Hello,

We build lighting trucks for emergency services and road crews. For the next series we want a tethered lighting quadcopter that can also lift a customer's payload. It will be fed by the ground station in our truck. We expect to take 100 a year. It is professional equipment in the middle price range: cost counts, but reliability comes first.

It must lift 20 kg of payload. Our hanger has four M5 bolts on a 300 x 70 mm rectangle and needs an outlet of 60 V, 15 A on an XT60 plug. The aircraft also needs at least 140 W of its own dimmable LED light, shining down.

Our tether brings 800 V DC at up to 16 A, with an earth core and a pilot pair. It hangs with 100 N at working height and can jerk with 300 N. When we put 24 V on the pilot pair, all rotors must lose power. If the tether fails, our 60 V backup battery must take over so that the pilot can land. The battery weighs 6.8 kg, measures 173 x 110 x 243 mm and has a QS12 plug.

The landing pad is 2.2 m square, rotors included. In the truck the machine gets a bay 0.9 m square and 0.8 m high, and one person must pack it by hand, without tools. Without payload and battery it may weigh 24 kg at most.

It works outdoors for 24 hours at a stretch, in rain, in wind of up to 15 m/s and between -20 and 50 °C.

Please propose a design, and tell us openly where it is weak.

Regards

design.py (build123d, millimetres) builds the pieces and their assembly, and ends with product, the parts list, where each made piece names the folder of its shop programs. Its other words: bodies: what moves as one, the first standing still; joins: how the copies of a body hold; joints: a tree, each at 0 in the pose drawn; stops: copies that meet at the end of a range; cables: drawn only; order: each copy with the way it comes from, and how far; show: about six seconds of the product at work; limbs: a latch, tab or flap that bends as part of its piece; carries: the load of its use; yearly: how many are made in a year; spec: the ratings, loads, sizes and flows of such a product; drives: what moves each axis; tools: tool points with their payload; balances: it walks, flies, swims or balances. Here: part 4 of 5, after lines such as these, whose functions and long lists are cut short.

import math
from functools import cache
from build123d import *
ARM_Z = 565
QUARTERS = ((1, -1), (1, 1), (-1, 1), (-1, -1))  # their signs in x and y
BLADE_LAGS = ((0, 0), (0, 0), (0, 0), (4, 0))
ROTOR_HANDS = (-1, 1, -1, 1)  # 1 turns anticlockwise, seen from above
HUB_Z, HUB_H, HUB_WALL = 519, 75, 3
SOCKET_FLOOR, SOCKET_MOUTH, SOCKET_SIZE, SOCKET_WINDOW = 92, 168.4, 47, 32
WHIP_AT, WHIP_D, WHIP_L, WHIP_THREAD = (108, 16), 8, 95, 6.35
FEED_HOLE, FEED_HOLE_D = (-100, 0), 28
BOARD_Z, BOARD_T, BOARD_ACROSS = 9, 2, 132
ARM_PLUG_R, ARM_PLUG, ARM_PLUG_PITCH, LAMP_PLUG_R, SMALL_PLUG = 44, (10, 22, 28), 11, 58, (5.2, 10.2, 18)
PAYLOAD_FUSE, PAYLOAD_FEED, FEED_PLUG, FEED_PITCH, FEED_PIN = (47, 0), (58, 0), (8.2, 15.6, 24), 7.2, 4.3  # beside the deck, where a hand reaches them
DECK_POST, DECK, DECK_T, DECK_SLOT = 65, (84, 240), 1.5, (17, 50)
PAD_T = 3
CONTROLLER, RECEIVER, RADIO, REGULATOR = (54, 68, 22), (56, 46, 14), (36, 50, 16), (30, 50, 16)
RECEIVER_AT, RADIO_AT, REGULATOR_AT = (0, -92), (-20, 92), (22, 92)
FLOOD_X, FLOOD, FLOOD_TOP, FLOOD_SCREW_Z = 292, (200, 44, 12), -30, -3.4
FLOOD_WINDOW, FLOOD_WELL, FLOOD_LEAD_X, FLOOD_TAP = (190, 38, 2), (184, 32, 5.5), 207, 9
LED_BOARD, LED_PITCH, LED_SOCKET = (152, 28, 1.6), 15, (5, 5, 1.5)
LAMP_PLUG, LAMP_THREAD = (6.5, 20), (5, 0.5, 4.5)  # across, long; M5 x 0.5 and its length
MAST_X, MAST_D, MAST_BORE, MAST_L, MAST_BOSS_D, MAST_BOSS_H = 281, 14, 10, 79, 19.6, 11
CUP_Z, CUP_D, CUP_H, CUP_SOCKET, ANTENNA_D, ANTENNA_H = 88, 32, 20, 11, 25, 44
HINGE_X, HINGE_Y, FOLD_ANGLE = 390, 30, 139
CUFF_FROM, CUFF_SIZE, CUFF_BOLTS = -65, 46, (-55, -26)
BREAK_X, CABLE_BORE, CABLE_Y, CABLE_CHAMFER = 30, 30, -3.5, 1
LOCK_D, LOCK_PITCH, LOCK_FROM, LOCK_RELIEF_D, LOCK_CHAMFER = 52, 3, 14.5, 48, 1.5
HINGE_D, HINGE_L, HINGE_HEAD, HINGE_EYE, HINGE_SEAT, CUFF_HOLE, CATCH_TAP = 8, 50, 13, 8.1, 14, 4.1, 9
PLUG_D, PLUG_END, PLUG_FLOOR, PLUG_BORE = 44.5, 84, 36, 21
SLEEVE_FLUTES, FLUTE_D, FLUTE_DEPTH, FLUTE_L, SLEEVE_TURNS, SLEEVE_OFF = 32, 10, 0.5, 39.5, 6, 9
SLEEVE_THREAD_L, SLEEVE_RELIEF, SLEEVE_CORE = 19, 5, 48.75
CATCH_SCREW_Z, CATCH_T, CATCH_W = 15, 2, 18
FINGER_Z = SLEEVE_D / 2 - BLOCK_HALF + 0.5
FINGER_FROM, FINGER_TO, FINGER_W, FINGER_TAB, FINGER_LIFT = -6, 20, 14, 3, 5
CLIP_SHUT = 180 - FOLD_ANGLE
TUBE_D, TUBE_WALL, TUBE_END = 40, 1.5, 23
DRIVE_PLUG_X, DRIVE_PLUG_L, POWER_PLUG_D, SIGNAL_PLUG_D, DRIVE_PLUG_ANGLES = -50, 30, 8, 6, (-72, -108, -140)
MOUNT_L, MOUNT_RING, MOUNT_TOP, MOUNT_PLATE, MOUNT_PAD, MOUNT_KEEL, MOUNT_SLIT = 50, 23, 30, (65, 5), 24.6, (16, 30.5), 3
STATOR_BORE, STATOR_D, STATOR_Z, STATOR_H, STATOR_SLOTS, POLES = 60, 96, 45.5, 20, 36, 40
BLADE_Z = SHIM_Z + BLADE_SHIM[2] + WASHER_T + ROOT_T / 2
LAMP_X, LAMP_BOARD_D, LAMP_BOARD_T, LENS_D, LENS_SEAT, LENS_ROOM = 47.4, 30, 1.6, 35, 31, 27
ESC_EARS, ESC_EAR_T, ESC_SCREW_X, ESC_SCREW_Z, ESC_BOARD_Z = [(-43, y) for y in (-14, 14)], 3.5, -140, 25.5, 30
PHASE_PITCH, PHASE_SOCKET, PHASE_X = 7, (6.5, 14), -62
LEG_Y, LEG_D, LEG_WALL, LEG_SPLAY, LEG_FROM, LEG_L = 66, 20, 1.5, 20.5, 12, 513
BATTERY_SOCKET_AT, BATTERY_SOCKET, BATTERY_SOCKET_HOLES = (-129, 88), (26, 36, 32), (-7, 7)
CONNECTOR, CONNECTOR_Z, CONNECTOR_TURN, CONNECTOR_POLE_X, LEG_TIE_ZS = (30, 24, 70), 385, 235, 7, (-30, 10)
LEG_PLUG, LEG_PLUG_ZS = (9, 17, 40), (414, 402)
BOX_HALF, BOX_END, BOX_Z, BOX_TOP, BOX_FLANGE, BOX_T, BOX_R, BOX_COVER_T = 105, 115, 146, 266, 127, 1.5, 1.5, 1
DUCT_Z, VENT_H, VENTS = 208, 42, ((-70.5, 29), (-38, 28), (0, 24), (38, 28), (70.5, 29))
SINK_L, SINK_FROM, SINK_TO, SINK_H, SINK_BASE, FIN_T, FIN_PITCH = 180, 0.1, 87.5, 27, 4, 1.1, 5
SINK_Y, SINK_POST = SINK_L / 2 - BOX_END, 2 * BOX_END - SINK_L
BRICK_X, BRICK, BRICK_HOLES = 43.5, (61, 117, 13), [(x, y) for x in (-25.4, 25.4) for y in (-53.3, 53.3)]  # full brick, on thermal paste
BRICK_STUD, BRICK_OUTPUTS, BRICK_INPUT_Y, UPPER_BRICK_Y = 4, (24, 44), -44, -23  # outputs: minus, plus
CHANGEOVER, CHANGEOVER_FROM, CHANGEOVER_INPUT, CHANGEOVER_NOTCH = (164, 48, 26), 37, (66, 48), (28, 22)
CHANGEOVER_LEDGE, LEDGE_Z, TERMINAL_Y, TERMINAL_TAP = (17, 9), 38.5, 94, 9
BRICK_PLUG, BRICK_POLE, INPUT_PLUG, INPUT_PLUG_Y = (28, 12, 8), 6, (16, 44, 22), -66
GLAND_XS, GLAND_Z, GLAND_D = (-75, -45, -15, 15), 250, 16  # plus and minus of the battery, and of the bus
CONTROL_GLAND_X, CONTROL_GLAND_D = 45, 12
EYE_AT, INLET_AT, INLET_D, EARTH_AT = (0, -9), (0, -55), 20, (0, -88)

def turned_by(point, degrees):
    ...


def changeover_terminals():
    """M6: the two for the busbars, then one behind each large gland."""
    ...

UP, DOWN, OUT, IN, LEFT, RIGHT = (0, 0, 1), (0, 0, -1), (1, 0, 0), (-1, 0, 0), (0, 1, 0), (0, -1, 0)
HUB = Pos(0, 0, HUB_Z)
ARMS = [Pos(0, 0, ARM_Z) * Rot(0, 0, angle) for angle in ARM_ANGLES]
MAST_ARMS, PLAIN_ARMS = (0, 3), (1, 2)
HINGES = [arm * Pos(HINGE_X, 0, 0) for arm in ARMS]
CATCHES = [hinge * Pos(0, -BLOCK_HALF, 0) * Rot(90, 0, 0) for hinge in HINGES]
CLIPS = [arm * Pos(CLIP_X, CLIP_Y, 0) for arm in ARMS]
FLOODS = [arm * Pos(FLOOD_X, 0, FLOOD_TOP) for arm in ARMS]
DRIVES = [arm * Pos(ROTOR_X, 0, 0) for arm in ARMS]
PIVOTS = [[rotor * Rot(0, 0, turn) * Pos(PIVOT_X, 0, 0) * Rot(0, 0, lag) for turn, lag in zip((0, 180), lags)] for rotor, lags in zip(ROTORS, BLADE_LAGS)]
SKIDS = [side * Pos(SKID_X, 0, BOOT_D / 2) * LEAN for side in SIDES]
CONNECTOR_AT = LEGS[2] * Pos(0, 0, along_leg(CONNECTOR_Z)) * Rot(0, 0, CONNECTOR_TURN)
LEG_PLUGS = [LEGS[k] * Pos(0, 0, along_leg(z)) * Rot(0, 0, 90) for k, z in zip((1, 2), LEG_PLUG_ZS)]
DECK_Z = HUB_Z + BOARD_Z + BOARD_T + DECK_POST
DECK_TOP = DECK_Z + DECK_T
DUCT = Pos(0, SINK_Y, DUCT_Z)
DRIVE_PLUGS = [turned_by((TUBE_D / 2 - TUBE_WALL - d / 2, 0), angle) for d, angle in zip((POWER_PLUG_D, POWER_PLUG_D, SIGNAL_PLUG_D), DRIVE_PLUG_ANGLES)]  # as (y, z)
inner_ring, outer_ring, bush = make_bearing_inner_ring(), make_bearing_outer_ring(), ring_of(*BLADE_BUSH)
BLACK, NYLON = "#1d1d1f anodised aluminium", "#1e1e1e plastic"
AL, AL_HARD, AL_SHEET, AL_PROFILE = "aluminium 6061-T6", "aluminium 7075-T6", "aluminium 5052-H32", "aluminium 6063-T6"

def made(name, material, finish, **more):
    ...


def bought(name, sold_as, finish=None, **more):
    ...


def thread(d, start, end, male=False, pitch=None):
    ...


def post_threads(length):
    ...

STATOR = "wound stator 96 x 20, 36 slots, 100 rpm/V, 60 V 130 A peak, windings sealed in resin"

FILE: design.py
PIECES = {
    **made("Hub", "PA6-GF30", NYLON), **made("Top plate", AL_HARD, BLACK), **made("Lid", "ASA", "#f4f4f0 plastic"), **made("Lid gasket", "foam", "black foam"),
    **made("Distribution board", "FR4", "black"), **made("Avionics deck", AL_SHEET, BLACK), **made("Damping pad", "foam", "black foam"),
    **made("Inner arm", AL, BLACK), **made("Arm collar", "PA12", NYLON),
    **made("Inner lamp hanger", "PA12", NYLON), **made("Outer lamp hanger", "PA12", NYLON),
    **made("Floodlamp body", AL, BLACK), **made("Floodlamp window", "PC", "clear"),
    **made("Mast clamp", "PA12", NYLON), **made("Clip clamp", "PA12", NYLON), **made("Stowage clip", "PA12", NYLON),
    **made("Mast", AL, BLACK), **made("Antenna cup", "PA12", NYLON),
    **made("Hinge socket", AL, BLACK, threads=[thread(LOCK_D, (LOCK_FROM, 0, 0), (BREAK_X, 0, 0), True, LOCK_PITCH)]),
    **made("Sleeve catch", "PA12", NYLON), **made("Hinge plug", AL_HARD, BLACK),
    **made("Lock sleeve", AL_HARD, "#303032 anodised aluminium", threads=[thread(LOCK_D, (0, 0, 0), (0, 0, SLEEVE_THREAD_L), False, LOCK_PITCH)]),
    **made("Outer tube", AL_HARD, "#2c2c2e anodised aluminium"), **made("Motor mount", AL_PROFILE, BLACK), **made("Stator carrier", AL, BLACK),
    **made("Bearing spacer", "stainless steel 303", "stainless steel"), **made("Motor shaft", "stainless steel 303", "stainless steel"),
    **made("Shaft retainer", "stainless steel 303", "stainless steel"), **made("Bell cap", AL, BLACK), **made("Rotor ring", "mild steel S235", "nickel"),
    **made("Blade clamp", AL_HARD, BLACK), **made("Clamp cover", AL, BLACK), **made("Blade washer", "acetal (POM)", "black plastic"),
    **made("Blade CW", "PA6-GF30", "#38383a plastic"), **made("Blade CCW", "PA6-GF30", "#38383a plastic"),
    **made("Controller housing", AL, BLACK), **made("Controller tray", "PA12", NYLON), **made("Motor guard", "ASA", "#ff6a30 plastic"),
    **made("Lamp board", "FR4", "white"), **made("Lamp lens", "acrylic", "clear"),
    **made("Leg socket left", "PA12", NYLON), **made("Leg socket right", "PA12", NYLON), **made("Leg", AL_HARD, BLACK), **made("Skid", AL_HARD, BLACK),
    **made("Skid tee", "PA12", NYLON), **made("Tray clamp", "PA12", NYLON),
    **made("Front boot", "rubber EPDM", "#e8463c rubber", folder="skid_boot"), **made("Rear boot", "rubber EPDM", "#404040 rubber", folder="skid_boot"),
    **made("Tray", AL_HARD, "#4a4038 anodised aluminium"), **made("Battery stop", AL_PROFILE, BLACK),
    **made("Box shell", AL_SHEET, "white paint"), **made("Box cover", AL_SHEET, "white paint"),
    **made("Front panel", AL_SHEET, "white paint"), **made("Rear panel", AL_SHEET, "white paint"),
    **made("Heat sink", AL_PROFILE, "aluminium"), **made("Upper heat sink", AL_PROFILE, "aluminium"),
    **made("Busbar", "copper", "tin"), **made("Return busbar", "copper", "tin"), **made("Tether bar", AL_HARD, "aluminium"),
    **made("Box gasket", "foam", "white foam"), **made("Fan duct", "PA12", NYLON),

    **bought("Stator core", STATOR, "#5d6b3c paint", material="steel", grams=360), **bought("Stator winding", STATOR, "copper", material="copper", grams=240),
    **bought("Magnet set", "rotor magnets N45SH, epoxy over nickel, 40 poles in their spacer ring", "nickel", material="steel", grams=88),
    **bought("Bearing inner ring", "BEARING 6902"), **bought("Bearing outer ring", "BEARING 6902"),
    **bought("Speed controller", "sensorless speed controller board 65 V 110 A, 150 A peak, potted, with a bus-voltage limit on its braking, "
             "phase sockets, plugged leads and 12 V lamp output",
             "green plastic", material="FR4", grams=85),
    **bought("LED strip", "LED module 60 V 40 W with its driver, dimmable, with thermal foldback at 70 C and a keyed three-pole socket", "#f2e8b0 plastic",
             material="aluminium", grams=23),
    **bought("Antenna", "helical RTK antenna 25 x 50, SMA", NYLON, material="ABS", grams=18),
    **bought("Arm plug", "XT90 connector pair, board mount, 90 A, 120 A peak", "#f0c020 plastic", material="PA6", grams=16),
    **bought("Flight controller", "flight controller with gyroscopes, accelerometers and barometer, 12 V 5 W", "#30343a plastic", material="ABS", grams=85),
    **bought("RTK receiver", "dual-antenna RTK receiver, 5 V 2 W", "#50555c plastic", material="ABS", grams=45),
    **bought("Radio", "data and control radio 2.4 GHz, 5 V 3 W, with kill output", "#30343a plastic", material="ABS", grams=35),
    **bought("Regulator", "DC-DC regulator 60 V to 12 V 60 W", "aluminium", material="aluminium", grams=45),
    **bought("Converter brick", "isolated DC-DC full brick 800 V to 60 V 3000 W, potted, fused input on a sealed keyed plug",
             "#25282c plastic", material="aluminium", grams=250,
             threads=[thread(4, (0, y, BRICK[2] + BRICK_STUD), (0, y, BRICK[2] + BRICK_STUD - 8)) for y in BRICK_OUTPUTS]),
    **bought("Fan", "fan 50 x 25, 12 V 9 W", NYLON, material="PBT-GF30", grams=45),
    **bought("Changeover module", "baseplate-cooled solid-state changeover and main switch 60 V 250 A, 500 A peak, potted, with precharge, latching stop input, "
             "arming and current sensor on CAN, battery fuse, 300 W charger, fused 60 V 3 A standby output ahead of the switch, and 12 V fan output",
             "#25282c plastic", material="aluminium", grams=400, threads=[thread(6, (x, y, z), (x, y, z - TERMINAL_TAP)) for x, y, z in changeover_terminals()]),
    **bought("Power lug", "crimp tube lug 25 mm2, M6", "tin", material="copper", grams=8),
    **bought("Bus connector", "sealed keyed inline connector pair, 2 poles of 250 A, 500 A peak, and 8 contacts of 7 A", NYLON, material="PA6", grams=100),
    **bought("Power plug", "5.5 mm bullet connector pair in its sleeve, 120 A", NYLON, material="brass", grams=6),
    **bought("Signal plug", "sealed five-pole inline connector pair, 6 mm, keyed, 2 A", NYLON, material="PA6", grams=2),
    **bought("Lamp plug", "sealed three-pole M5 panel connector with its cable socket, keyed, 60 V 1 A", "nickel", material="brass", grams=3,
             threads=[thread(LAMP_THREAD[0], (0, 0, 0), (0, 0, -LAMP_THREAD[2]), True, LAMP_THREAD[1])]),
    **bought("Input plug", "sealed keyed connector pair, 2 poles, earth and pilot pair, 1000 V 20 A, with adhesive foot", "#f07018 plastic", material="PA6", grams=18),
    **bought("Battery socket", "QS12 anti-spark battery socket, panel mount, 250 A, 500 A peak", NYLON, material="PA6", grams=55,
             threads=[thread(3, (0, y, 0), (0, y, 7)) for y in BATTERY_SOCKET_HOLES]),
    **bought("Tether socket", "sealed tether socket M20 with potted pigtail, 2 poles, earth and pilot pair, 1000 V 20 A", "nickel", material="brass", grams=35,
             threads=[thread(INLET_D, (0, 0, 0), (0, 0, -11), True, 1)]),
    **bought("Tether socket nut", "panel nut M20 x 1", "nickel", material="brass", grams=6, threads=[thread(INLET_D, (0, 0, 0), (0, 0, 4), False, 1)]),
    **bought("Tether eye", "eye bolt DIN 580 M6, stainless", "stainless steel", material="stainless steel", grams=28, threads=[thread(6, (0, 0, 0), (0, 0, -13), True)]),
    **bought("Earth washer", "toothed washer DIN 6797 M4", "stainless steel", material="stainless steel", grams=0.2),
    **bought("Earth lug", "crimp ring terminal M4", "tin", material="copper", grams=0.7),
    **bought("Sink lug", "crimp ring terminal M3", "tin", material="copper", grams=0.5),
    **{name: {"bought": sold_as, "finish": finish, "material": finish, "grams": grams} for sold_as, finish, grams, names in (
        ("toothed washer DIN 6797 M3", "stainless steel", 0.05, ("Case washer", "Lug washer")),
        ("wide washer ISO 7093 M5", "stainless steel", 1.4, ("Arm washer", "Flange washer", "Socket washer", "Lower socket washer")),
        ("shim DIN 988 3 x 6 x 1", "stainless steel", 0.2, ("Lip shim",)), ("round spacer 10 x 5.3 x 4", "aluminium", 0.6, ("Box spacer",)),
        ("round spacer 8 x 5.3 x 78", "aluminium", 5.9, ("Arm sleeve",)), ("spring pin ISO 8752 4 x 26", "stainless steel", 1.6, ("Tray pin",)),
        ("bearing preload wave washer 23 x 27.6, 60 N at 1.5 high", "steel", 0.4, ("Bearing washer",)),
        ("light wave spring washer 4.3 x 9, 1.4 high when free, 25 N at 0.6 high", "stainless steel", 0.1, ("Clip washer",)),
        ("disc spring DIN 2093 C 20 x 10.2 x 0.5, stainless, 1.15 high when free, 225 N at 0.8 high", "stainless steel", 0.9, ("Blade spring",)),
        ("shim washer 10.2 x 22 x 0.5", "stainless steel", 1.2, ("Blade shim",)), ("conical washer DIN 6796 M6", "stainless steel", 1.4, ("Terminal washer",)),
        ("plain bush ISO 3547 10 x 12 x 12, steel with PTFE lining", "steel", 3, ("Blade bush",))) for name in names},
    **bought("Gland", "GLAND M16"), **bought("Control gland", "GLAND M12"),
    **bought("Control gland nut", "gland nut M12 x 1.5", NYLON, material="PA6", grams=0.5, threads=[thread(CONTROL_GLAND_D, (0, 0, 0), (0, 0, 3), False, 1.5)]),
    **bought("Gland nut", "gland nut M16 x 1.5", NYLON, material="PA6", grams=1, threads=[thread(GLAND_D, (0, 0, 0), (0, 0, 3), False, 1.5)]),
    **bought("Feed grommet", "rubber grommet 28 x 24 x 3", "black rubber", material="rubber", grams=2),
    **bought("Lid washer", "rubber sealing washer M3, EPDM", "white rubber", material="rubber", grams=0.05),
    **bought("Arm grommet", "rubber grommet 10 x 7 x 1.5", "black rubber", material="rubber", grams=0.3),
    **bought("Mast grommet", "rubber grommet 6 x 4 x 1.5", "black rubber", material="rubber", grams=0.1),
    **bought("Small plug", "XT30 connector pair, board mount, 15 A", "#f0c020 plastic", material="PA6", grams=2),
    **bought("Feed plug", "XT60 connector pair, board mount, 30 A", "#f0c020 plastic", material="PA6", grams=7),
    **bought("Payload plug", "XT60 socket with sheath and cap, 60 V 30 A", "#b0a8a8 plastic", material="PA6", grams=9),
    **bought("Charging plug", "XT60 socket with sheath and cap, 60 V 30 A", "#f0b020 plastic", material="PA6", grams=9),
    **bought("Radio antenna", "whip antenna 2.4 GHz on its SMA bulkhead socket", NYLON, material="ABS", grams=14, threads=[thread(WHIP_THREAD, (0, 0, 0), (0, 0, -9), True, 0.75)]),
    **bought("Antenna nut", "SMA panel nut", "brass", material="brass", grams=0.5, threads=[thread(WHIP_THREAD, (0, 0, 0), (0, 0, 2), False, 0.75)]),
    **bought("Plug tie", "cable tie 4.8 x 200", NYLON, material="PA6", grams=1, flexible=True),
    **bought("Upper leg tie", "cable tie 4.8 x 200, natural", "white plastic", material="PA6", grams=1, flexible=True),
    **bought("Battery strap", "hook-and-loop battery strap 20 x 1.5 x 700", "#242424 fabric", material="fabric", grams=12),
    **bought("Controller tie", "cable tie 4.8 x 200", NYLON, material="PA6", grams=1, flexible=True),
    **bought("Leg tie", "cable tie 4.8 x 200, natural", "white plastic", material="PA6", grams=1, flexible=True),
    **bought("Hinge bolt", "shoulder screw ISO 7379 8 x 50 M6, stainless", "stainless steel", material="stainless steel", grams=27,
             threads=[thread(6, (0, 0, -HINGE_L), (0, 0, -HINGE_L - 11), True)]),
    **bought("Deck post", "hexagon standoff M3 x 65, male-female", "aluminium", material="aluminium", grams=4.5, threads=post_threads(DECK_POST)),
    **bought("Sink post", "hexagon standoff M3 x 50, male-female", "aluminium", material="aluminium", grams=3.5, threads=post_threads(SINK_POST)),
    **{name: {"bought": standard} for standard, names in {
        "ISO7380 M3x4": ("Trim screw",), "ISO7380 M3x6": ("Lug screw",),
        "ISO7380 M3x8": ("Lid screw", "Deck screw", "Sink screw", "Post screw", "Floor screw", "Cover screw", "Battery socket screw", "Catch screw"),
        "ISO7380 M3x10": ("Hanger screw",), "ISO10642 M3x6": ("Stop bolt",), "ISO7380 M3x18": ("Brick screw", "Module screw"), "ISO7380 M3x35": ("Tee bolt", "Leg bolt"),
        "ISO7380 M4x8": ("Busbar screw", "Locating screw"), "ISO7380 M4x10": ("Earth screw",), "ISO7380 M4x12": ("Tray bolt",), "ISO4762 M4x20": ("Grip bolt",),
        "ISO7380 M4x45": ("Clip bolt",), "ISO4762 M4x55": ("Cuff bolt",), "ISO7380 M5x12": ("Shaft screw", "Pivot screw"), "ISO4762 M6x12": ("Terminal screw",),
        "ISO4762 M3x8": ("Ear screw", "Guard screw"), "ISO4762 M4x12": ("Motor screw",), "ISO4762 M4x14": ("Clamp screw",), "ISO4762 M4x16": ("Pinch screw",),
        "ISO4762 M5x20": ("Socket bolt",), "ISO4762 M5x25": ("Box stud",), "ISO4762 M5x90": ("Arm bolt",),
        "ISO10511 M3": ("Tee nut", "Leg nut"), "ISO10511 M4": ("Clip nut", "Cuff nut", "Grip nut", "Earth nut"), "ISO7040 M5": ("Arm nut", "Socket nut", "Box nut"),
        "ISO7040 M6": ("Hinge nut", "Eye nut"), "ISO7089 M5": ("Stud shim", "Box washer"),
        "INSERT M3x5": ("Lid insert", "Board insert"), "INSERT M4x8": ("Tray insert",), "CLINCH M3": ("Clinch nut",), "ISO2338 4x6": ("Tube pin",),
        "TAPPING 2.9x9.5": ("Tray screw", "Band locating screw"), "TAPPING 2.9x16": ("Band screw",), "TAPPING 2.9x32": ("Hanger pinch screw",),
        "TAPPING 4.2x9.5": ("Fan screw",)}.items() for name in names},
}
for bright in ("Lid screw", "Hanger screw", "Clip bolt", "Cuff bolt", "Catch screw", "Clamp screw", "Pivot screw", "Guard screw", "Tee bolt", "Leg bolt", "Grip bolt",
               "Tray bolt", "Stop bolt", "Floor screw", "Cover screw", "Sink screw", "Box stud", "Trim screw"):
    PIECES[bright]["finish"] = "zinc steel"


def of(name, k, each=1):
    """The copies of a piece that belong to arm k."""
    return [f"{name}-{k * each + n + 1}" for n in range(each)]


def one(name, k=0):
    return f"{name}-{k + 1}"


def point(frame, at=(0, 0, 0)):
    return [round(v, 4) for v in (frame * Pos(*at)).position]


def heading(frame, way):
    return [round(v, 6) for v in (Location((0, 0, 0), frame.orientation) * Pos(*way)).position.normalized()]


WORLD, FOUR = Location(), range(4)
BLADES = [of("Blade CCW" if hand > 0 else "Blade CW", k // 2, 2) for k, hand in enumerate(ROTOR_HANDS)]
BANDS = ["Mast clamp-1", "Clip clamp-1", "Clip clamp-2", "Mast clamp-2"]
LEG_SOCKETS = [one("Leg socket right" if k % 2 else "Leg socket left", k // 2) for k in FOUR]
ON_OUTER_ARM = {"Hinge plug": 1, "Tube pin": 2, "Outer tube": 1, "Power plug": 2, "Signal plug": 1, "Motor mount": 1, "Pinch screw": 2, "Stator carrier": 1, "Motor screw": 4,
                "Stator core": 1, "Stator winding": 1, "Bearing outer ring": 2, "Bearing washer": 1, "Controller housing": 1, "Speed controller": 1, "Controller tray": 1,
                "Tray screw": 2, "Ear screw": 2, "Controller tie": 1, "Motor guard": 1, "Guard screw": 4, "Locating screw": 2, "Lamp board": 1, "Lamp lens": 1}
ON_ROTOR = {"Bell cap": 1, "Trim screw": 4, "Rotor ring": 1, "Magnet set": 1, "Motor shaft": 1, "Bearing inner ring": 2, "Bearing spacer": 1, "Shaft retainer": 1, "Shaft screw": 1,
            "Blade clamp": 1, "Clamp screw": 4, "Blade spring": 2, "Blade shim": 2, "Blade washer": 4, "Clamp cover": 1, "Pivot screw": 2}

# Every screw that has no lock nut goes in with thread locker. The rotor ring is bonded as well as pressed, the inserts are set in hot,
# the avionics and the foams stick by their own adhesive tape, and a battery strap is threaded through the tray and closed on itself
bodies, joints, stops, limbs = {"frame": ["Hub-1"]}, [], [], []
joins = [[copy, "Hub-1", "press"] for copy in of("Lid insert", 0, 8) + of("Board insert", 0, 4)]
joins += [[copy, "Front panel-1" if n < 4 else "Rear panel-1", "press"] for n, copy in enumerate(of("Clinch nut", 0, 8))]
joins += [[f"{name}-1", "Avionics deck-1", "glue"] for name in ("Damping pad", "RTK receiver", "Radio", "Regulator")]
joins += [["Flight controller-1", "Damping pad-1", "glue"], ["Lid gasket-1", "Hub-1", "glue"], ["Box gasket-1", "Box shell-1", "glue"],
          ["Fan duct-1", "Rear panel-1", "glue"], ["Input plug-1", "Upper heat sink-1", "glue"]]
joins += [[copy, "Top plate-1", "glue"] for copy in of("Arm sleeve", 0, 8)]
for n in range(2):
    joins += [[one("Mast grommet", n), one("Inner arm", MAST_ARMS[n]), "press"]]
    joins += [[one("Mast", n), one("Mast clamp", n), "glue"], [one("Antenna cup", n), one("Mast", n), "glue"], [one("Antenna", n), one("Antenna cup", n), "glue"],
              [one("Front boot", n), one("Skid", n), "press"], [one("Rear boot", n), one("Skid", n), "press"], [one("Battery strap", n), "Tray-1", "tie"]]
joins += [[copy, "Distribution board-1", "solder"] for copy in [*of("Small plug", 0, 4), "Feed plug-1"]]
joins += [[tie, held, "tie"] for tie, bundle in (("Leg tie-1", ("Leg-3", "Bus connector-1")), ("Upper leg tie-1", ("Bus connector-1", "Charging plug-1")),
                                                 ("Plug tie-1", ("Leg-2", "Payload plug-1"))) for held in bundle]
for k in FOUR:
    n = k + 1
    bodies[f"outer arm {n}"] = [copy for name, each in ON_OUTER_ARM.items() for copy in of(name, k, each)]
    bodies[f"sleeve {n}"], bodies[f"clip {n}"] = of("Lock sleeve", k), of("Stowage clip", k)
    bodies[f"propeller {n}"] = [copy for name, each in ON_ROTOR.items() for copy in of(name, k, each)]
    joins += [[one(a, k), one(b, k), how] for a, b, how in (
        ("Arm collar", "Inner arm", "glue"), ("Inner lamp hanger", "Inner arm", "clamp"), ("Outer lamp hanger", "Hinge socket", "clamp"),
        ("Hinge socket", "Inner arm", "glue"), ("LED strip", "Floodlamp body", "glue"), ("Floodlamp window", "Floodlamp body", "glue"),
        ("Outer tube", "Hinge plug", "glue"), ("Motor mount", "Outer tube", "clamp"), ("Stator core", "Stator carrier", "glue"),
        ("Motor shaft", "Bell cap", "press"), ("Rotor ring", "Bell cap", "press"), ("Magnet set", "Rotor ring", "glue"),
        ("Speed controller", "Controller housing", "glue"), ("Controller tie", "Outer tube", "tie"), ("Lamp lens", "Motor guard", "glue"),
        ("Lamp board", "Motor guard", "glue"), ("Tray clamp", "Leg", "clamp"), ("Tray pin", "Leg", "press"), ("Arm grommet", "Inner arm", "press"))]
    joins += [[one("Inner arm", k), "Hub-1", "glue"], [BANDS[k], one("Inner arm", k), "clamp"], [LEG_SOCKETS[k], one("Leg", k), "clamp"],
              [one("Arm plug", k), "Distribution board-1", "solder"], [of("Bearing outer ring", k, 2)[0], one("Stator carrier", k), "press"]]
    joins += [[copy, one("Hinge plug", k), "press"] for copy in of("Tube pin", k, 2)]
    joins += [[copy, one("Motor shaft", k), "press"] for copy in of("Bearing inner ring", k, 2)]
    joins += [[bush, blade, "press"] for bush, blade in zip(of("Blade bush", k, 2), BLADES[k])]
    joins += [[copy, one("Tray clamp", k), "press"] for copy in of("Tray insert", k, 2)]
    stowed = {f"blade {n}{side}": way * 90 - lag for side, way, lag in zip("ab", (1, -1), BLADE_LAGS[k])}
    joints += [
        {"name": f"fold {n}", "type": "hinge", "on": "frame", "moves": f"outer arm {n}", "at": point(HINGES[k], (0, HINGE_Y, 0)), "axis": UP, "range": [0, FOLD_ANGLE],
         "after": {f"catch {n}": FINGER_LIFT, f"lock {n}": 360 * SLEEVE_TURNS, **stowed}, "holds_by": [one("Lock sleeve", k), one("Hinge socket", k)]},
        {"name": f"lock {n}", "type": "screw", "on": f"outer arm {n}", "moves": f"sleeve {n}", "at": point(HINGES[k]), "axis": heading(ARMS[k], OUT),
         "pitch": LOCK_PITCH, "range": [0, 360 * SLEEVE_OFF], "comes_out": True,
         "after": {f"catch {n}": FINGER_LIFT}, "holds_by": [one("Sleeve catch", k), one("Lock sleeve", k)]},
        {"name": f"rotor {n}", "type": "hinge", "on": f"outer arm {n}", "moves": f"propeller {n}", "at": point(DRIVES[k], (0, 0, STATOR_Z)), "axis": UP},
        {"name": f"clip {n}", "type": "hinge", "on": "frame", "moves": f"clip {n}", "at": point(CLIPS[k]), "axis": UP, "range": [-CLIP_SHUT, 0],
         "holds_by": [one("Clip washer", k), one("Stowage clip", k)]}]
    limbs.append({"name": f"catch {n}", "of": one("Sleeve catch", k), "box": [[FINGER_FROM + 0.1, -FINGER_W, CATCH_T + 0.1], [FINGER_TO + FINGER_TAB + 1, FINGER_W, 10]],
                  "at": point(CATCHES[k], (FINGER_FROM, 0, FINGER_Z + CATCH_T / 2)), "axis": heading(CATCHES[k], RIGHT), "range": [0, FINGER_LIFT]})
    stops += [{"joint": f"fold {n}", "at": at, "between": [one("Hinge plug", k), one("Hinge socket", k)]} for at in (0, FOLD_ANGLE)]
    stops += [{"joint": f"lock {n}", "at": 0, "between": [one("Lock sleeve", k), one("Hinge plug", k)]}]
    stops += [{"joint": f"clip {n}", "at": at, "between": [one("Stowage clip", k), BANDS[k]]} for at in (-CLIP_SHUT, 0)]
    for side, blade, bush, pivot, lag, washer in zip("ab", BLADES[k], of("Blade bush", k, 2), PIVOTS[k], BLADE_LAGS[k], of("Blade washer", k, 4)):
        bodies[f"blade {n}{side}"] = [blade, bush]
        joints.append({"name": f"blade {n}{side}", "type": "hinge", "on": f"propeller {n}", "moves": f"blade {n}{side}", "at": point(pivot, (0, 0, BLADE_Z)), "axis": UP,
                       "range": [-90 - lag, 90 - lag], "holds_by": [washer, blade]})
        stops += [{"joint": f"blade {n}{side}", "at": at - lag, "between": [blade, one("Blade clamp", k)]} for at in (-90, 90)]


def put(copies, way=None, travel=None, frame=WORLD):
    step = {"put": [copies] if isinstance(copies, str) else list(copies)}
    return {**step, "from": heading(frame, way), "travel": travel} if way else step


def group(name, *steps):
    return {"group": name, "steps": list(steps)}


def laid_in(copies, how):
    return [{"put": [copy], "in_place": how} for copy in copies]


def gear_steps(side):
    """One skid with its two legs."""
    frame, steps = SKIDS[side], []
    for k, end in zip((2 * side, 2 * side + 1), (RIGHT, LEFT)):
        bolts, nuts, grips = of("Tee bolt", k, 2), of("Tee nut", k, 2), [k, 4 + 2 * k, 5 + 2 * k]
        steps += [put(one("Skid tee", k), end, 250, frame), put(one("Leg", k), UP, 40, frame),
                  put(bolts[0], OUT, 40, frame), put(nuts[0], IN, 12, frame), put(bolts[1], RIGHT, 40, frame), put(nuts[1], LEFT, 12, frame),
                  group(f"tray clamp {k + 1}", put(one("Tray clamp", k)), put(of("Tray insert", k, 2), DOWN, 12)),
                  put(f"@tray clamp {k + 1}", UP, 280, frame), put(one("Tray pin", k), end, 30, frame), put(LEG_SOCKETS[k], UP, 60, frame),
                  put(one("Leg bolt", k), RIGHT, 40, frame), put(one("Leg nut", k), LEFT, 12, frame),
                  put([one("Grip bolt", g) for g in grips], RIGHT, 25, frame), put([one("Grip nut", g) for g in grips], LEFT, 12, frame)]
    return group(f"gear {side + 1}", put(one("Skid", side)), *steps, put(one("Front boot", side), RIGHT, 70), put(one("Rear boot", side), LEFT, 70))

def drive_steps(k):
    """Motor, mount and speed controller, built on the bench."""
    arm, n = ARMS[k], k + 1
    outer, inner = of("Bearing outer ring", k, 2), of("Bearing inner ring", k, 2)
    return group(
        f"drive {n}", put(one("Stator carrier", k)), put([one("Stator core", k), one("Stator winding", k)], UP, 30),
        put([outer[0], inner[0]], DOWN, 20), put(one("Bearing spacer", k), UP, 30), put(one("Bearing washer", k), UP, 15), put([outer[1], inner[1]], UP, 15),
        group(f"bell {n}", put(one("Bell cap", k)), put(one("Motor shaft", k), UP, 45), put(one("Rotor ring", k), DOWN, 35), put(one("Magnet set", k), DOWN, 35),
              put(of("Trim screw", k, 4), UP, 10)),
        put(f"@bell {n}", UP, 40), put(one("Shaft retainer", k), DOWN, 12), put(one("Shaft screw", k), DOWN, 22),
        put(one("Motor mount", k), DOWN, 15), put(of("Motor screw", k, 4), DOWN, 70),
        group(f"controller {n}", put(one("Controller housing", k)), put(one("Speed controller", k), DOWN, 25), put(one("Controller tray", k), DOWN, 15),
              *[put(screw, way, 14, arm) for screw, way in zip(of("Tray screw", k, 2), (LEFT, RIGHT))]),
        put(f"@controller {n}", IN, 30, arm), put(of("Ear screw", k, 2), DOWN, 30))


def arm_steps(k):
    arm, n = ARMS[k], k + 1
    hanger_screws = of("Hanger screw", k, 4)
    return [
        put(one("Arm collar", k), OUT, 230, arm), put(one("Inner lamp hanger", k), OUT, 170, arm), *laid_in(of("Arm grommet", k), "opened"),
        put(BANDS[k], OUT, 120, arm), put([one("Band locating screw", k), one("Band screw", k)], LEFT, 20, arm),
        group(f"socket {n}", put(one("Hinge socket", k)), put(one("Outer lamp hanger", k), IN, 40, arm)), put(f"@socket {n}", OUT, 60, arm),
        put(of("Hanger pinch screw", k, 2), LEFT, 36, arm), put(of("Cuff bolt", k, 2), LEFT, 60, arm), put(of("Cuff nut", k, 2), RIGHT, 15, arm),
        group(f"clip {n}", put(one("Stowage clip", k)), put(one("Clip washer", k), UP, 20)), put(f"@clip {n}", RIGHT, 40, arm),
        put(one("Clip bolt", k), UP, 50), put(one("Clip nut", k), DOWN, 12),
        group(f"tube {n}", put(one("Hinge plug", k)), put(one("Outer tube", k), OUT, 55, arm), *[put(pin, way, 10) for pin, way in zip(of("Tube pin", k, 2), (UP, DOWN))]),
        put(f"@tube {n}", OUT, 50, arm), put(one("Hinge bolt", k), UP, 70), put(one("Hinge nut", k), DOWN, 15), put(one("Lock sleeve", k), OUT, 410, arm),
        put(one("Sleeve catch", k), RIGHT, 15, arm), put(of("Catch screw", k, 2), RIGHT, 25, arm),
        group(f"floodlamp {n}", put(one("Floodlamp body", k)), put(one("Lamp plug", k), UP, 10), put(one("LED strip", k), DOWN, 12), put(one("Floodlamp window", k), DOWN, 8)),
        put(f"@floodlamp {n}", DOWN, 35), put(hanger_screws[:2], LEFT, 15, arm), put(hanger_screws[2:], RIGHT, 15, arm),
        drive_steps(k), put(f"@drive {n}", OUT, 200, arm), *[put(screw, way, 18, arm) for screw, way in zip(of("Locating screw", k, 2), (LEFT, RIGHT))],
        put(of("Pinch screw", k, 2), LEFT, 25, arm), *laid_in(of("Controller tie", k), "tied"), put([*of("Power plug", k, 2), one("Signal plug", k)], OUT, 80, arm),
        group(f"guard {n}", put(one("Motor guard", k)), put(one("Lamp board", k), OUT, 12, arm), put(one("Lamp lens", k), OUT, 12, arm)),
        put(f"@guard {n}", DOWN, 75), put(of("Guard screw", k, 4), DOWN, 70)]


def propeller_steps(k):
    washers, steps = of("Blade washer", k, 4), []
    for blade, bush in zip(BLADES[k], of("Blade bush", k, 2)):
        steps += [group(f"bushed {blade}", put(blade), put(bush, UP, 15)), put(f"@bushed {blade}", UP, 35)]
    return [put(one("Blade clamp", k), UP, 10), put(of("Clamp screw", k, 4), UP, 35), put(of("Blade spring", k, 2), UP, 22), put(of("Blade shim", k, 2), UP, 22),
            put(washers[:2], UP, 20), *steps, put(washers[2:], UP, 8), put(one("Clamp cover", k), UP, 8), put(of("Pivot screw", k, 2), UP, 18)]


def sink_steps(n):
    """One heat sink with its earth lug and its brick, built on the bench."""
    sink, lug, way = (one("Upper heat sink", n), n, UP) if n < 2 else (one("Heat sink", n - 2), 5 - n, DOWN)
    return group(f"sink {n + 1}", put(sink), *[put(one(name, lug), way, 15) for name in ("Lug washer", "Sink lug", "Lug screw")],
                 put(one("Converter brick", n), way, 15), put(of("Brick screw", n, 4), way, 22), *[put("Input plug-1", UP, 10)] * (n == 0))


def converter_steps():
    clinch, toothed = of("Clinch nut", 0, 8), of("Case washer", 0, 20)
    inside = group(
        "converter core", put("Front panel-1"), put(clinch[0:4:2], UP, 8), put(clinch[1:4:2], DOWN, 8),
        *[step for n in range(4) for step in (sink_steps(n), put(f"@sink {n + 1}", LEFT, 30))], put(toothed[:8], RIGHT, 12), put(of("Sink screw", 0, 8), RIGHT, 12),
        put("Changeover module-1", UP, 10), put(of("Module screw", 0, 6), UP, 35), put("Busbar-1", OUT, 150), put("Return busbar-1", IN, 150),
        put(of("Busbar screw", 0, 4), UP, 12), put(of("Busbar screw", 1, 4), DOWN, 12),
        put(of("Sink post", 0, 4), LEFT, 12),
        group("rear panel", put("Rear panel-1"), put(clinch[4::2], UP, 8), put(clinch[5::2], DOWN, 8), put(of("Fan", 0, 3), RIGHT, 20), put(of("Fan screw", 0, 6), LEFT, 14),
              put([*of("Gland", 0, 4), "Control gland-1"], LEFT, 14), put([*of("Gland nut", 0, 4), "Control gland nut-1"], RIGHT, 20), put("Fan duct-1", RIGHT, 30)),
        put("@rear panel", LEFT, 60), put(toothed[8:12], LEFT, 12), put(of("Post screw", 0, 4), LEFT, 12),
        put(of("Power lug", 0, 4), UP, 25), put(of("Terminal washer", 0, 6), UP, 20), put(of("Terminal screw", 0, 6), UP, 20))
    return group(
        "converter", put("Box shell-1"), put("Tether eye-1", DOWN, 18), put("Tether bar-1", UP, 20), put("Eye nut-1", UP, 20), put("Tether socket-1", DOWN, 15),
        put("Earth screw-1", DOWN, 14), *[put(f"Earth {part}-1", UP, 14) for part in ("washer", "lug", "nut")],
        put("Tether socket nut-1", UP, 20), inside, put("@converter core", UP, 130), put(toothed[12:16], DOWN, 10), put(of("Floor screw", 0, 4), DOWN, 10),
        put("Box gasket-1", UP, 8), put(of("Lip shim", 0, 4) + of("Stud shim", 0, 4), UP, 8), put("Box cover-1", UP, 8),
        put(toothed[16:], UP, 10), put(of("Cover screw", 0, 4), UP, 10), put(of("Box spacer", 0, 4), UP, 10))


order = [put("Hub-1"), put(of("Lid insert", 0, 8), UP, 10), put(of("Board insert", 0, 4), UP, 90), *laid_in(["Feed grommet-1"], "opened"),
         *[put(one("Inner arm", k), OUT, 90, ARMS[k]) for k in FOUR], put(of("Arm sleeve", 0, 8), UP, 85), put("Top plate-1", UP, 30),
         *[step for side in range(2) for step in (gear_steps(side), put(f"@gear {side + 1}", DOWN, 20))],
         put(of("Flange washer", 0, 8) + of("Lower socket washer", 0, 4), DOWN, 10), put(of("Arm bolt", 0, 8), DOWN, 95),
         put(of("Arm washer", 0, 8), UP, 25), put(of("Arm nut", 0, 8), UP, 25),
         put(of("Socket bolt", 0, 4), DOWN, 25), put(of("Socket washer", 0, 4), UP, 90), put(of("Socket nut", 0, 4), UP, 90),
         *[step for k in FOUR for step in arm_steps(k)],
         *laid_in(of("Mast grommet", 0, 2), "opened"), put(of("Mast", 0, 2), UP, 20), put(of("Antenna cup", 0, 2), UP, 18), put(of("Antenna", 0, 2), UP, 20),
         group("tray", put("Tray-1"), put("Battery stop-1", LEFT, 20), put(of("Stop bolt", 0, 4), UP, 25),
               put("Battery socket-1", UP, 25), put(of("Battery socket screw", 0, 2), DOWN, 12), *laid_in(of("Battery strap", 0, 2), "threaded"),
               converter_steps(), put("@converter", DOWN, 30), put(of("Box stud", 0, 4), DOWN, 30), put(of("Box washer", 0, 4), UP, 25), put(of("Box nut", 0, 4), UP, 25)),
         put("@tray", DOWN, 320), put(of("Tray bolt", 0, 8), DOWN, 16),
         put("Bus connector-1", LEFT, 30, CONNECTOR_AT), *[put(plug, LEFT, 25, at) for plug, at in zip(("Payload plug-1", "Charging plug-1"), LEG_PLUGS)],
         *laid_in(["Leg tie-1", "Upper leg tie-1", "Plug tie-1"], "tied"),
         put("Radio antenna-1", DOWN, 14), put("Antenna nut-1", UP, 90),
         group("board", put("Distribution board-1"), put([*of("Arm plug", 0, 4), *of("Small plug", 0, 4), "Feed plug-1"], UP, 10)),
         put("@board", UP, 90), put(of("Deck post", 0, 4), UP, 90),
         group("avionics", put("Avionics deck-1"), put(["Damping pad-1", "RTK receiver-1", "Radio-1", "Regulator-1"], UP, 10), put("Flight controller-1", UP, 20)),
         put("@avionics", UP, 35), put(of("Deck screw", 0, 4), UP, 40), put("Lid gasket-1", UP, 45), put("Lid-1", UP, 50),
         put(of("Lid washer", 0, 8), UP, 12), put(of("Lid screw", 0, 8), UP, 12),
         *[step for k in FOUR for step in propeller_steps(k)]]

# Supply rails
#   800 V DC, 16 A    tether socket -> pigtail -> input plug -> four fused converter bricks, each on a keyed plug (orange leads).
#                     The tether's earth core goes to a stud of its own in the box's floor, and from there to a lug on each heat sink
#   60 V, 200 A       bricks (12 kW) -> two busbars, bolted to the changeover module -> its main switch -> crimped lugs -> bus connector on the rear left leg ->
#   60 V, 400 A peak  backup battery (not fitted; it has its own protection) -> 500 A battery socket -> crimped lugs -> fuse and ideal diode in the changeover module ->
#                     main switch; it carries the peaks above 12 kW, and all of the load if the tether fails. The module charges it at 5 A from the tether, in flight too,
#                     and on the ground from the plug on the rear left leg, through two cores of the control cable
#   60 V, 97 A peak   distribution board -> XT90 plug -> bullet plugs in the end of the tube -> each speed controller -> three plugged phase leads -> stator (all 10 AWG)
#   60 V, 0.7 A       distribution board -> 2 A fuse (breaks 1.5 kA DC) -> XT30 plug -> lamp plug -> socket on each floodlamp's LED module
#   60 V, 15 A        distribution board -> 25 A ceramic fuse in clips (breaks 20 kA DC) -> XT60 plug -> 2 x 2.5 mm2 -> payload plug on the rear right leg,
#                     for a searchlight of up to 900 W, which takes 18 A from a battery at 50 V
#   60 V, 1 A         standby, live whenever tether or battery is: changeover module, ahead of its main switch -> 3 A fuse -> control cable -> bus connector -> regulator
#   12 V, 5 A         regulator -> flight controller, which feeds 5 V to the RTK receiver and the radio
#   12 V, 0.07 A      each speed controller -> plug on the lamp in its pod
#   12 V, 2.3 A       changeover module, ahead of its main switch -> three fans
# Start: the main switch is open when a supply is plugged in, and the avionics wake on the standby rail. The ground station arms by radio -> flight controller -> CAN ->
# changeover module, which precharges the bus and closes the switch, unless a stop input is active. The flight controller refuses to arm until the module reports a charged battery.
# Stop: the ground station's button puts 24 V on the tether's pilot pair -> input plug -> stop input of the changeover module, whose main switch parts tether and
# battery from all drives, and stays open until it is armed again. The radio's kill output does the same, past the flight controller. Avionics and telemetry stay on.
# A broken tether sends no stop, so the battery takes over.
# Braking: neither the bricks nor the ideal diode take current back, so each speed controller stops braking above 62 V on the bus, and air drag slows its rotor.
# Signals: flight controller -> five-core lead (pulse and CAN) -> signal plug -> each speed controller; flight controller <-> CAN (arming, source, current, charge) <-> changeover module.
# The control cable has eight cores, a pair each for standby, kill, CAN and charging, which part at the bus connector;
# flight controller -> one core -> each floodlamp's dimming input, which also switches it off;
# coaxial leads from the RTK receiver to both antennas and from the radio to its whip. The motors have no brake and no encoder.
CONDUIT_D, CONDUIT_FROM, CONDUIT_TO, BUNDLE = 16, -14, 160, ((2.6, 1.5), (-2.6, 1.5), (0, -2.4))
COIL_FROM, COIL_R, COIL_PITCH, COIL_TURNS, COIL_STEP, BUS_LEAD = HINGE_X + CONDUIT_TO + 35, 14, 30, 3, 6, 8.7
WAYS = ((13, 24), (-13, 24), (-17.3, 20), (17.3, 20))  # through the motor mount, as (y, z): plus, minus, signal, lamp
RED, DARK, ORANGE, GREY, GREEN = "#e02818 rubber", "black rubber", "#f07018 rubber", "grey rubber", "#70b020 rubber"


def run(body, frame, *points):
    return [[body, point(frame, at), heading(frame, way)] for at, way in points]


def cable(d, finish, *runs):
    return {"d": d, "finish": finish, "through": [spot for part in runs for spot in part]}


def slack_coil(n):
    """Loose turns of lead n in the outer tube. They hold 180 mm, of which the open fold takes 115."""
    spots = [turned_by((-COIL_R, 0), 90 * quarter) for quarter in range(4 * COIL_TURNS + 1)]
    return [((COIL_FROM + COIL_STEP * n + COIL_PITCH * quarter / 4, y, z), (COIL_PITCH / (2 * math.pi), -z, y)) for quarter, (y, z) in enumerate(spots)]


def through_the_arm(k, n, y, z):
    """Lead n, from the hub's socket through the fold's conduit to its plug in the end of the tube."""
    outer = f"outer arm {k + 1}"
    return [*run("frame", ARMS[k], ((SOCKET_FLOOR + 4, y, z), OUT), ((HINGE_X + CUFF_BOLTS[0], y, z), OUT), ((HINGE_X + CUFF_BOLTS[1], y / 2, z * 0.7), OUT)),
            *run("frame", HINGES[k], ((BREAK_X - 6, *BUNDLE[n]), OUT)), *run(outer, HINGES[k], ((PLUG_FLOOR, *BUNDLE[n]), OUT), ((CONDUIT_TO, *BUNDLE[n]), OUT)),
            *run(outer, ARMS[k], *slack_coil(n)), *run(outer, DRIVES[k], ((DRIVE_PLUG_X, *DRIVE_PLUGS[n]), OUT))]


def to_the_controller(k, n, *start):
    """Round the end of the tube, back between the walls of the motor mount, and up to the speed controller's board."""
    y, z = WAYS[n]
    return run(f"outer arm {k + 1}", DRIVES[k], *start, ((MOUNT_L / 2 - 2, y, z), IN), ((-MOUNT_L / 2, y, z), IN), ((PHASE_X + 8, y, ESC_BOARD_Z - 4), IN),
               ((PHASE_X - 18, y, ESC_BOARD_Z - 1), (-1, 0, 0.3)))


def to_the_floodlamp(k, y, z, beside):
    """From the hub's socket, down into the lamp's plug."""
    x = FLOOD_LEAD_X + beside
    return run("frame", ARMS[k], ((SOCKET_FLOOR + 4, y, z), OUT), ((150, y, z), OUT), ((x - 12, 0, 2 + beside), OUT), ((x, 0, FLOOD_TOP + LAMP_PLUG[1]), DOWN))


def down_the_deck(sx, sy, start):
    """From a socket of the avionics, down through a slot of the deck."""
    return run("frame", WORLD, start, ((sx * DECK_SLOT[0], sy * DECK_SLOT[1], DECK_Z - 2), DOWN))


BOARD_TOP = HUB_Z + BOARD_Z + BOARD_T
LED_PORT_Z = FLOOD_WELL[2] - FLOOD[2] - LED_BOARD[2] - LED_SOCKET[2] / 2
CONTROLLER_PORT_Z, MODULE_PORT_Z = DECK_TOP + PAD_T + CONTROLLER[2] / 2, DECK_TOP + RADIO[2] / 2
cables = []
for k, (sx, sy) in enumerate(QUARTERS):
    arm, outer = ARMS[k], f"outer arm {k + 1}"
    # A corrugated nylon conduit, tied to the cuff's bolt, slides in the hinge plug: it pushes the leads back as the arm is spread, and keeps them from the butt faces
    cables.append(cable(CONDUIT_D, "black plastic", run("frame", HINGES[k], ((CONDUIT_FROM, 0, 0), OUT), ((BREAK_X - 6, 0, 0), OUT)),
                        run(outer, HINGES[k], ((PLUG_FLOOR, 0, 0), OUT), ((CONDUIT_TO, 0, 0), OUT))))
    for n, (s, colour) in enumerate(((1, RED), (-1, DARK))):
        plug_top = ((ARM_PLUG_R, s * ARM_PLUG_PITCH / 2, BOARD_TOP + ARM_PLUG[2] - ARM_Z), UP)
        cables.append(cable(5, colour, run("frame", arm, plug_top, ((ARM_PLUG_R + 17, s * 6, 10), OUT)), through_the_arm(k, n, s * 7, 7)))
    cables.append(cable(3.5, GREY, down_the_deck(sx, sy, ((sx * 15, sy * (CONTROLLER[1] / 2 - 2.5), CONTROLLER_PORT_Z), (0, sy, 0))),
                        run("frame", arm, ((72, sx * sy * 9, -5), OUT)), through_the_arm(k, 2, sx * sy * 7, -7)))
    for n, ((y, z), d, colour) in enumerate(zip(DRIVE_PLUGS, (5, 5, 3.5), (RED, DARK, GREY))):
        cables.append(cable(d, colour, to_the_controller(k, n, ((DRIVE_PLUG_X + DRIVE_PLUG_L, y, z), OUT), ((TUBE_END - 2, y, z + 2), OUT),
                                                         ((39.5, (y + WAYS[n][0]) / 2, 6), UP))))
    cables.append(cable(2.5, DARK, to_the_controller(k, 3, ((LAMP_X, 0, 0), IN), ((35, 0, 0), (-1, 0.2, 0.2)), ((30, 16, 9), (0, 0.5, 1)))))
    cables.append(cable(3, DARK, run("frame", arm, ((LAMP_PLUG_R, 0, BOARD_TOP + SMALL_PLUG[2] - ARM_Z), UP), ((LAMP_PLUG_R + 14, -sx * sy * 2, -4), OUT)),
                        to_the_floodlamp(k, -sx * sy * 7, -7, 0.8)))
    cables.append(cable(1.4, "white rubber", down_the_deck(sx * 1.2, sy, ((sx * 18.5, sy * (CONTROLLER[1] / 2 - 2.5), CONTROLLER_PORT_Z), (0, sy, 0))),
                        run("frame", arm, ((74, 0, -10), OUT)), to_the_floodlamp(k, -sx * sy * 7, -10.5, -1.6)))
    for y, colour in ((-1.2, RED), (0, "white rubber"), (1.2, DARK)):
        cables.append(cable(1, colour, run("frame", FLOODS[k], ((FLOOD_LEAD_X - FLOOD_X, y, -LAMP_THREAD[2]), DOWN), ((FLOOD_LEAD_X - FLOOD_X + 4.5, y, LED_PORT_Z), OUT),
                                           ((-LED_BOARD[0] / 2, y, LED_PORT_Z), OUT))))
    for s, colour in ((-1, RED), (0, "#e8c020 rubber"), (1, "#2050c0 rubber")):
        cables.append(cable(5, colour, run(outer, DRIVES[k], ((PHASE_X, s * PHASE_PITCH, ESC_BOARD_Z - 3), OUT), ((-52, s * 6, ESC_BOARD_Z - 3.5), OUT),
                                           ((-39.3, s * 5.1, 39), UP), ((-39.3, s * 5.1, STATOR_Z - 2.5), UP))))
for k, sx in zip(MAST_ARMS, (1, -1)):
    cables.append(cable(2.5, "#b08050 rubber", down_the_deck(sx, -1, ((sx * 15.5, RECEIVER_AT[1] + RECEIVER[1] / 2 - 2.5, MODULE_PORT_Z - 1), LEFT)),
                        run("frame", ARMS[k], ((72, -sx * 14, 0), OUT), ((SOCKET_FLOOR + 4, -sx * 12.5, 0), OUT), ((150, -sx * 12.5, 0), OUT), ((MAST_X - 14, 0, 0), OUT),
                            ((MAST_X, 0, 14), UP), ((MAST_X, 0, CUP_Z + CUP_SOCKET - 5), UP))))
for x0, (x, y), size in ((3, REGULATOR_AT, REGULATOR), (-3, RADIO_AT, RADIO), (0, RECEIVER_AT, RECEIVER)):
    s = math.copysign(1, y)
    cables.append(cable(3.5, GREY, run("frame", WORLD, ((x0, s * (CONTROLLER[1] / 2 - 2.5), CONTROLLER_PORT_Z), (0, s, 0)),
                                                ((x - x0 / 3 * size[0] / 3.6, y - s * (size[1] / 2 - 2.5), DECK_TOP + size[2] / 2), (0, s, 0)))))
cables.append(cable(2.5, "#b08050 rubber", run("frame", WORLD, ((RADIO_AT[0], RADIO_AT[1] + RADIO[1] / 2 - 2.5, MODULE_PORT_Z), LEFT), ((0, 134, MODULE_PORT_Z), OUT),
                                               ((52, 100, MODULE_PORT_Z), (1, -1.5, 0)), ((98, 32, HUB_Z + 80), (1, -1.5, -0.3)),
                                               ((*WHIP_AT, HUB_Z + 56), DOWN), ((*WHIP_AT, HUB_Z + 9), DOWN))))
plug_ends = [(0, LEG_D / 2 + LEG_PLUG[1] / 2, s * LEG_PLUG[2] / 2) for s in (1, -1)]
CONNECTOR_END, POLE_Y, CONTACT_Y = CONNECTOR[2] / 2, LEG_D / 2 + CONNECTOR[1] / 2, LEG_D / 2 + 3.5
cables.append(cable(6.5, DARK, run("frame", HUB, ((*PAYLOAD_FEED, BOARD_Z + BOARD_T + FEED_PLUG[2]), UP), ((36, -10, 58), (-1, -0.1, 0)), ((-34, -8, 43), (-1, 0.15, -0.3)),
                                   ((-70, 0, 35), (-1, 0, -0.1)), ((FEED_HOLE[0] + 8.5, 0, 12), DOWN), ((FEED_HOLE[0] + 8.5, 0, -6), DOWN), ((-68, -6, -30), OUT),
                                   ((30, 20, -24), (1, 0.5, 0)), ((96, 60, -55), (0.6, 0.2, -0.8))), run("frame", LEG_PLUGS[0], (plug_ends[0], DOWN))))
cables.append(cable(4.5, DARK, run("frame", LEG_PLUGS[1], (plug_ends[0], UP)),
                    run("frame", CONNECTOR_AT, ((30, 4, 76), (-0.3, 0.9, 0.3)), ((16, 30, 70), (-0.8, 0.2, -0.5)), ((0, LEG_D / 2 + CONNECTOR[1] - 3, CONNECTOR_END), DOWN))))
for s, port, turn in ((1, (RADIO_AT[0] - RADIO[0] / 3.6, RADIO_AT[1] - RADIO[1] / 2 + 2.5, MODULE_PORT_Z), (-42, 52, MODULE_PORT_Z)),
                      (-1, (-CONTROLLER[0] / 3.6 + 4, 2.5 - CONTROLLER[1] / 2, CONTROLLER_PORT_Z + 1), (-28, -50, CONTROLLER_PORT_Z + 3))):  # kill, CAN
    cables.append(cable(3, GREY, run("frame", CONNECTOR_AT, ((2 * s, CONTACT_Y, CONNECTOR_END), UP)),
                        run("frame", WORLD, ((-151 + s, 46 + s, 479 - s), (0.15, -1, 0.3 + 0.2 * s)), ((-126, 12 + 5 * s, 495), (0.85, -0.45, 0.25))),
                        run("frame", HUB, ((FEED_HOLE[0] - 6, 6 * s, -4), UP), ((FEED_HOLE[0] - 6, 6 * s, 36), UP), ((-84, 20 * s, 60), (1, 0.6 * s, 0.2)),
                            ((-55, 36 * s, 74), (0.5, 0.5 * s, 1))), run("frame", WORLD, (turn, (1, 0.5 * (s > 0), 0)), (port, LEFT))))
cables.append(cable(4, RED, run("frame", CONNECTOR_AT, ((-7, CONTACT_Y, CONNECTOR_END), UP)),  # standby
                    run("frame", WORLD, ((-155, 39, 478), (0, -0.1, 1)), ((-130, 8, 499), (1, -0.3, 0.1))),
                    run("frame", HUB, ((FEED_HOLE[0] - 9, 0, -3), UP), ((FEED_HOLE[0] - 9, 0, 37), UP), ((-84, 0, 61), OUT), ((-36, 8, 62), (1, 0.1, 0)),
                        ((32, 12, 64), (1, 0.1, 0.3)), ((52, 28, 80), (0, 1, 0.7))),
                    run("frame", WORLD, ((38, 50, MODULE_PORT_Z), (-1, 1.2, 0)), ((REGULATOR_AT[0] + REGULATOR[0] / 3.6, REGULATOR_AT[1] - REGULATOR[1] / 2 + 2.5, MODULE_PORT_Z), LEFT))))

# In the converter, from the middle of the air duct
INPUT_SIDE, INPUT_REAR, OVER_BRICKS, SIDE_GAP = INPUT_PLUG[0] / 2, INPUT_PLUG_Y + INPUT_PLUG[1] / 2, SINK_H + BRICK[2] + 4, 96
INLET_Y, FLOOR_Z, LUG_END, CHANGEOVER_REAR = INLET_AT[1] - SINK_Y, BOX_Z + 9.5 - DUCT_Z, (0, 12, 2.4), CHANGEOVER_FROM + CHANGEOVER[1]
cables.append(cable(7, ORANGE, run("frame", DUCT, ((INLET_D / 2 - 2, INLET_Y, FLOOR_Z), OUT), ((SIDE_GAP - 22, INLET_Y, FLOOR_Z), OUT), ((SIDE_GAP, INLET_Y, FLOOR_Z + 22), UP),
                                   ((SIDE_GAP, INPUT_REAR + 24, OVER_BRICKS - 22), UP), ((SIDE_GAP - 22, INPUT_REAR + 24, OVER_BRICKS), IN),
                                   ((24, INPUT_REAR + 24, OVER_BRICKS), IN), ((0, INPUT_REAR, OVER_BRICKS), RIGHT))))
cables.append(cable(4, GREY, run("frame", DUCT, ((0, INPUT_REAR, SINK_H + 6), LEFT), ((0, CHANGEOVER_FROM + 2.5, SINK_H + 6), LEFT))))  # pilot pair
cables.append(cable(2.4, GREEN, run("frame", WORLD, ((INLET_AT[0], INLET_AT[1] - 5, BOX_Z + 11), (0, -0.6, 0.8)), ((EARTH_AT[0], EARTH_AT[1] + 13, BOX_Z + 4), (0, -1, -0.3)))))
cables.append(cable(2.4, GREEN, run("frame", WORLD, ((EARTH_AT[0], EARTH_AT[1] + 13, BOX_Z + 4), (-1, 0.4, 0.3)), ((-80, -80, BOX_Z + 8), IN)),
                    run("frame", DUCT, ((-SIDE_GAP, INPUT_REAR - 11, -36), UP), ((-SIDE_GAP, INPUT_REAR - 11, OVER_BRICKS - 10), UP),
                        ((10 - SIDE_GAP, INPUT_REAR - 11, OVER_BRICKS), OUT), ((-INPUT_SIDE, INPUT_REAR - 11, OVER_BRICKS), OUT))))
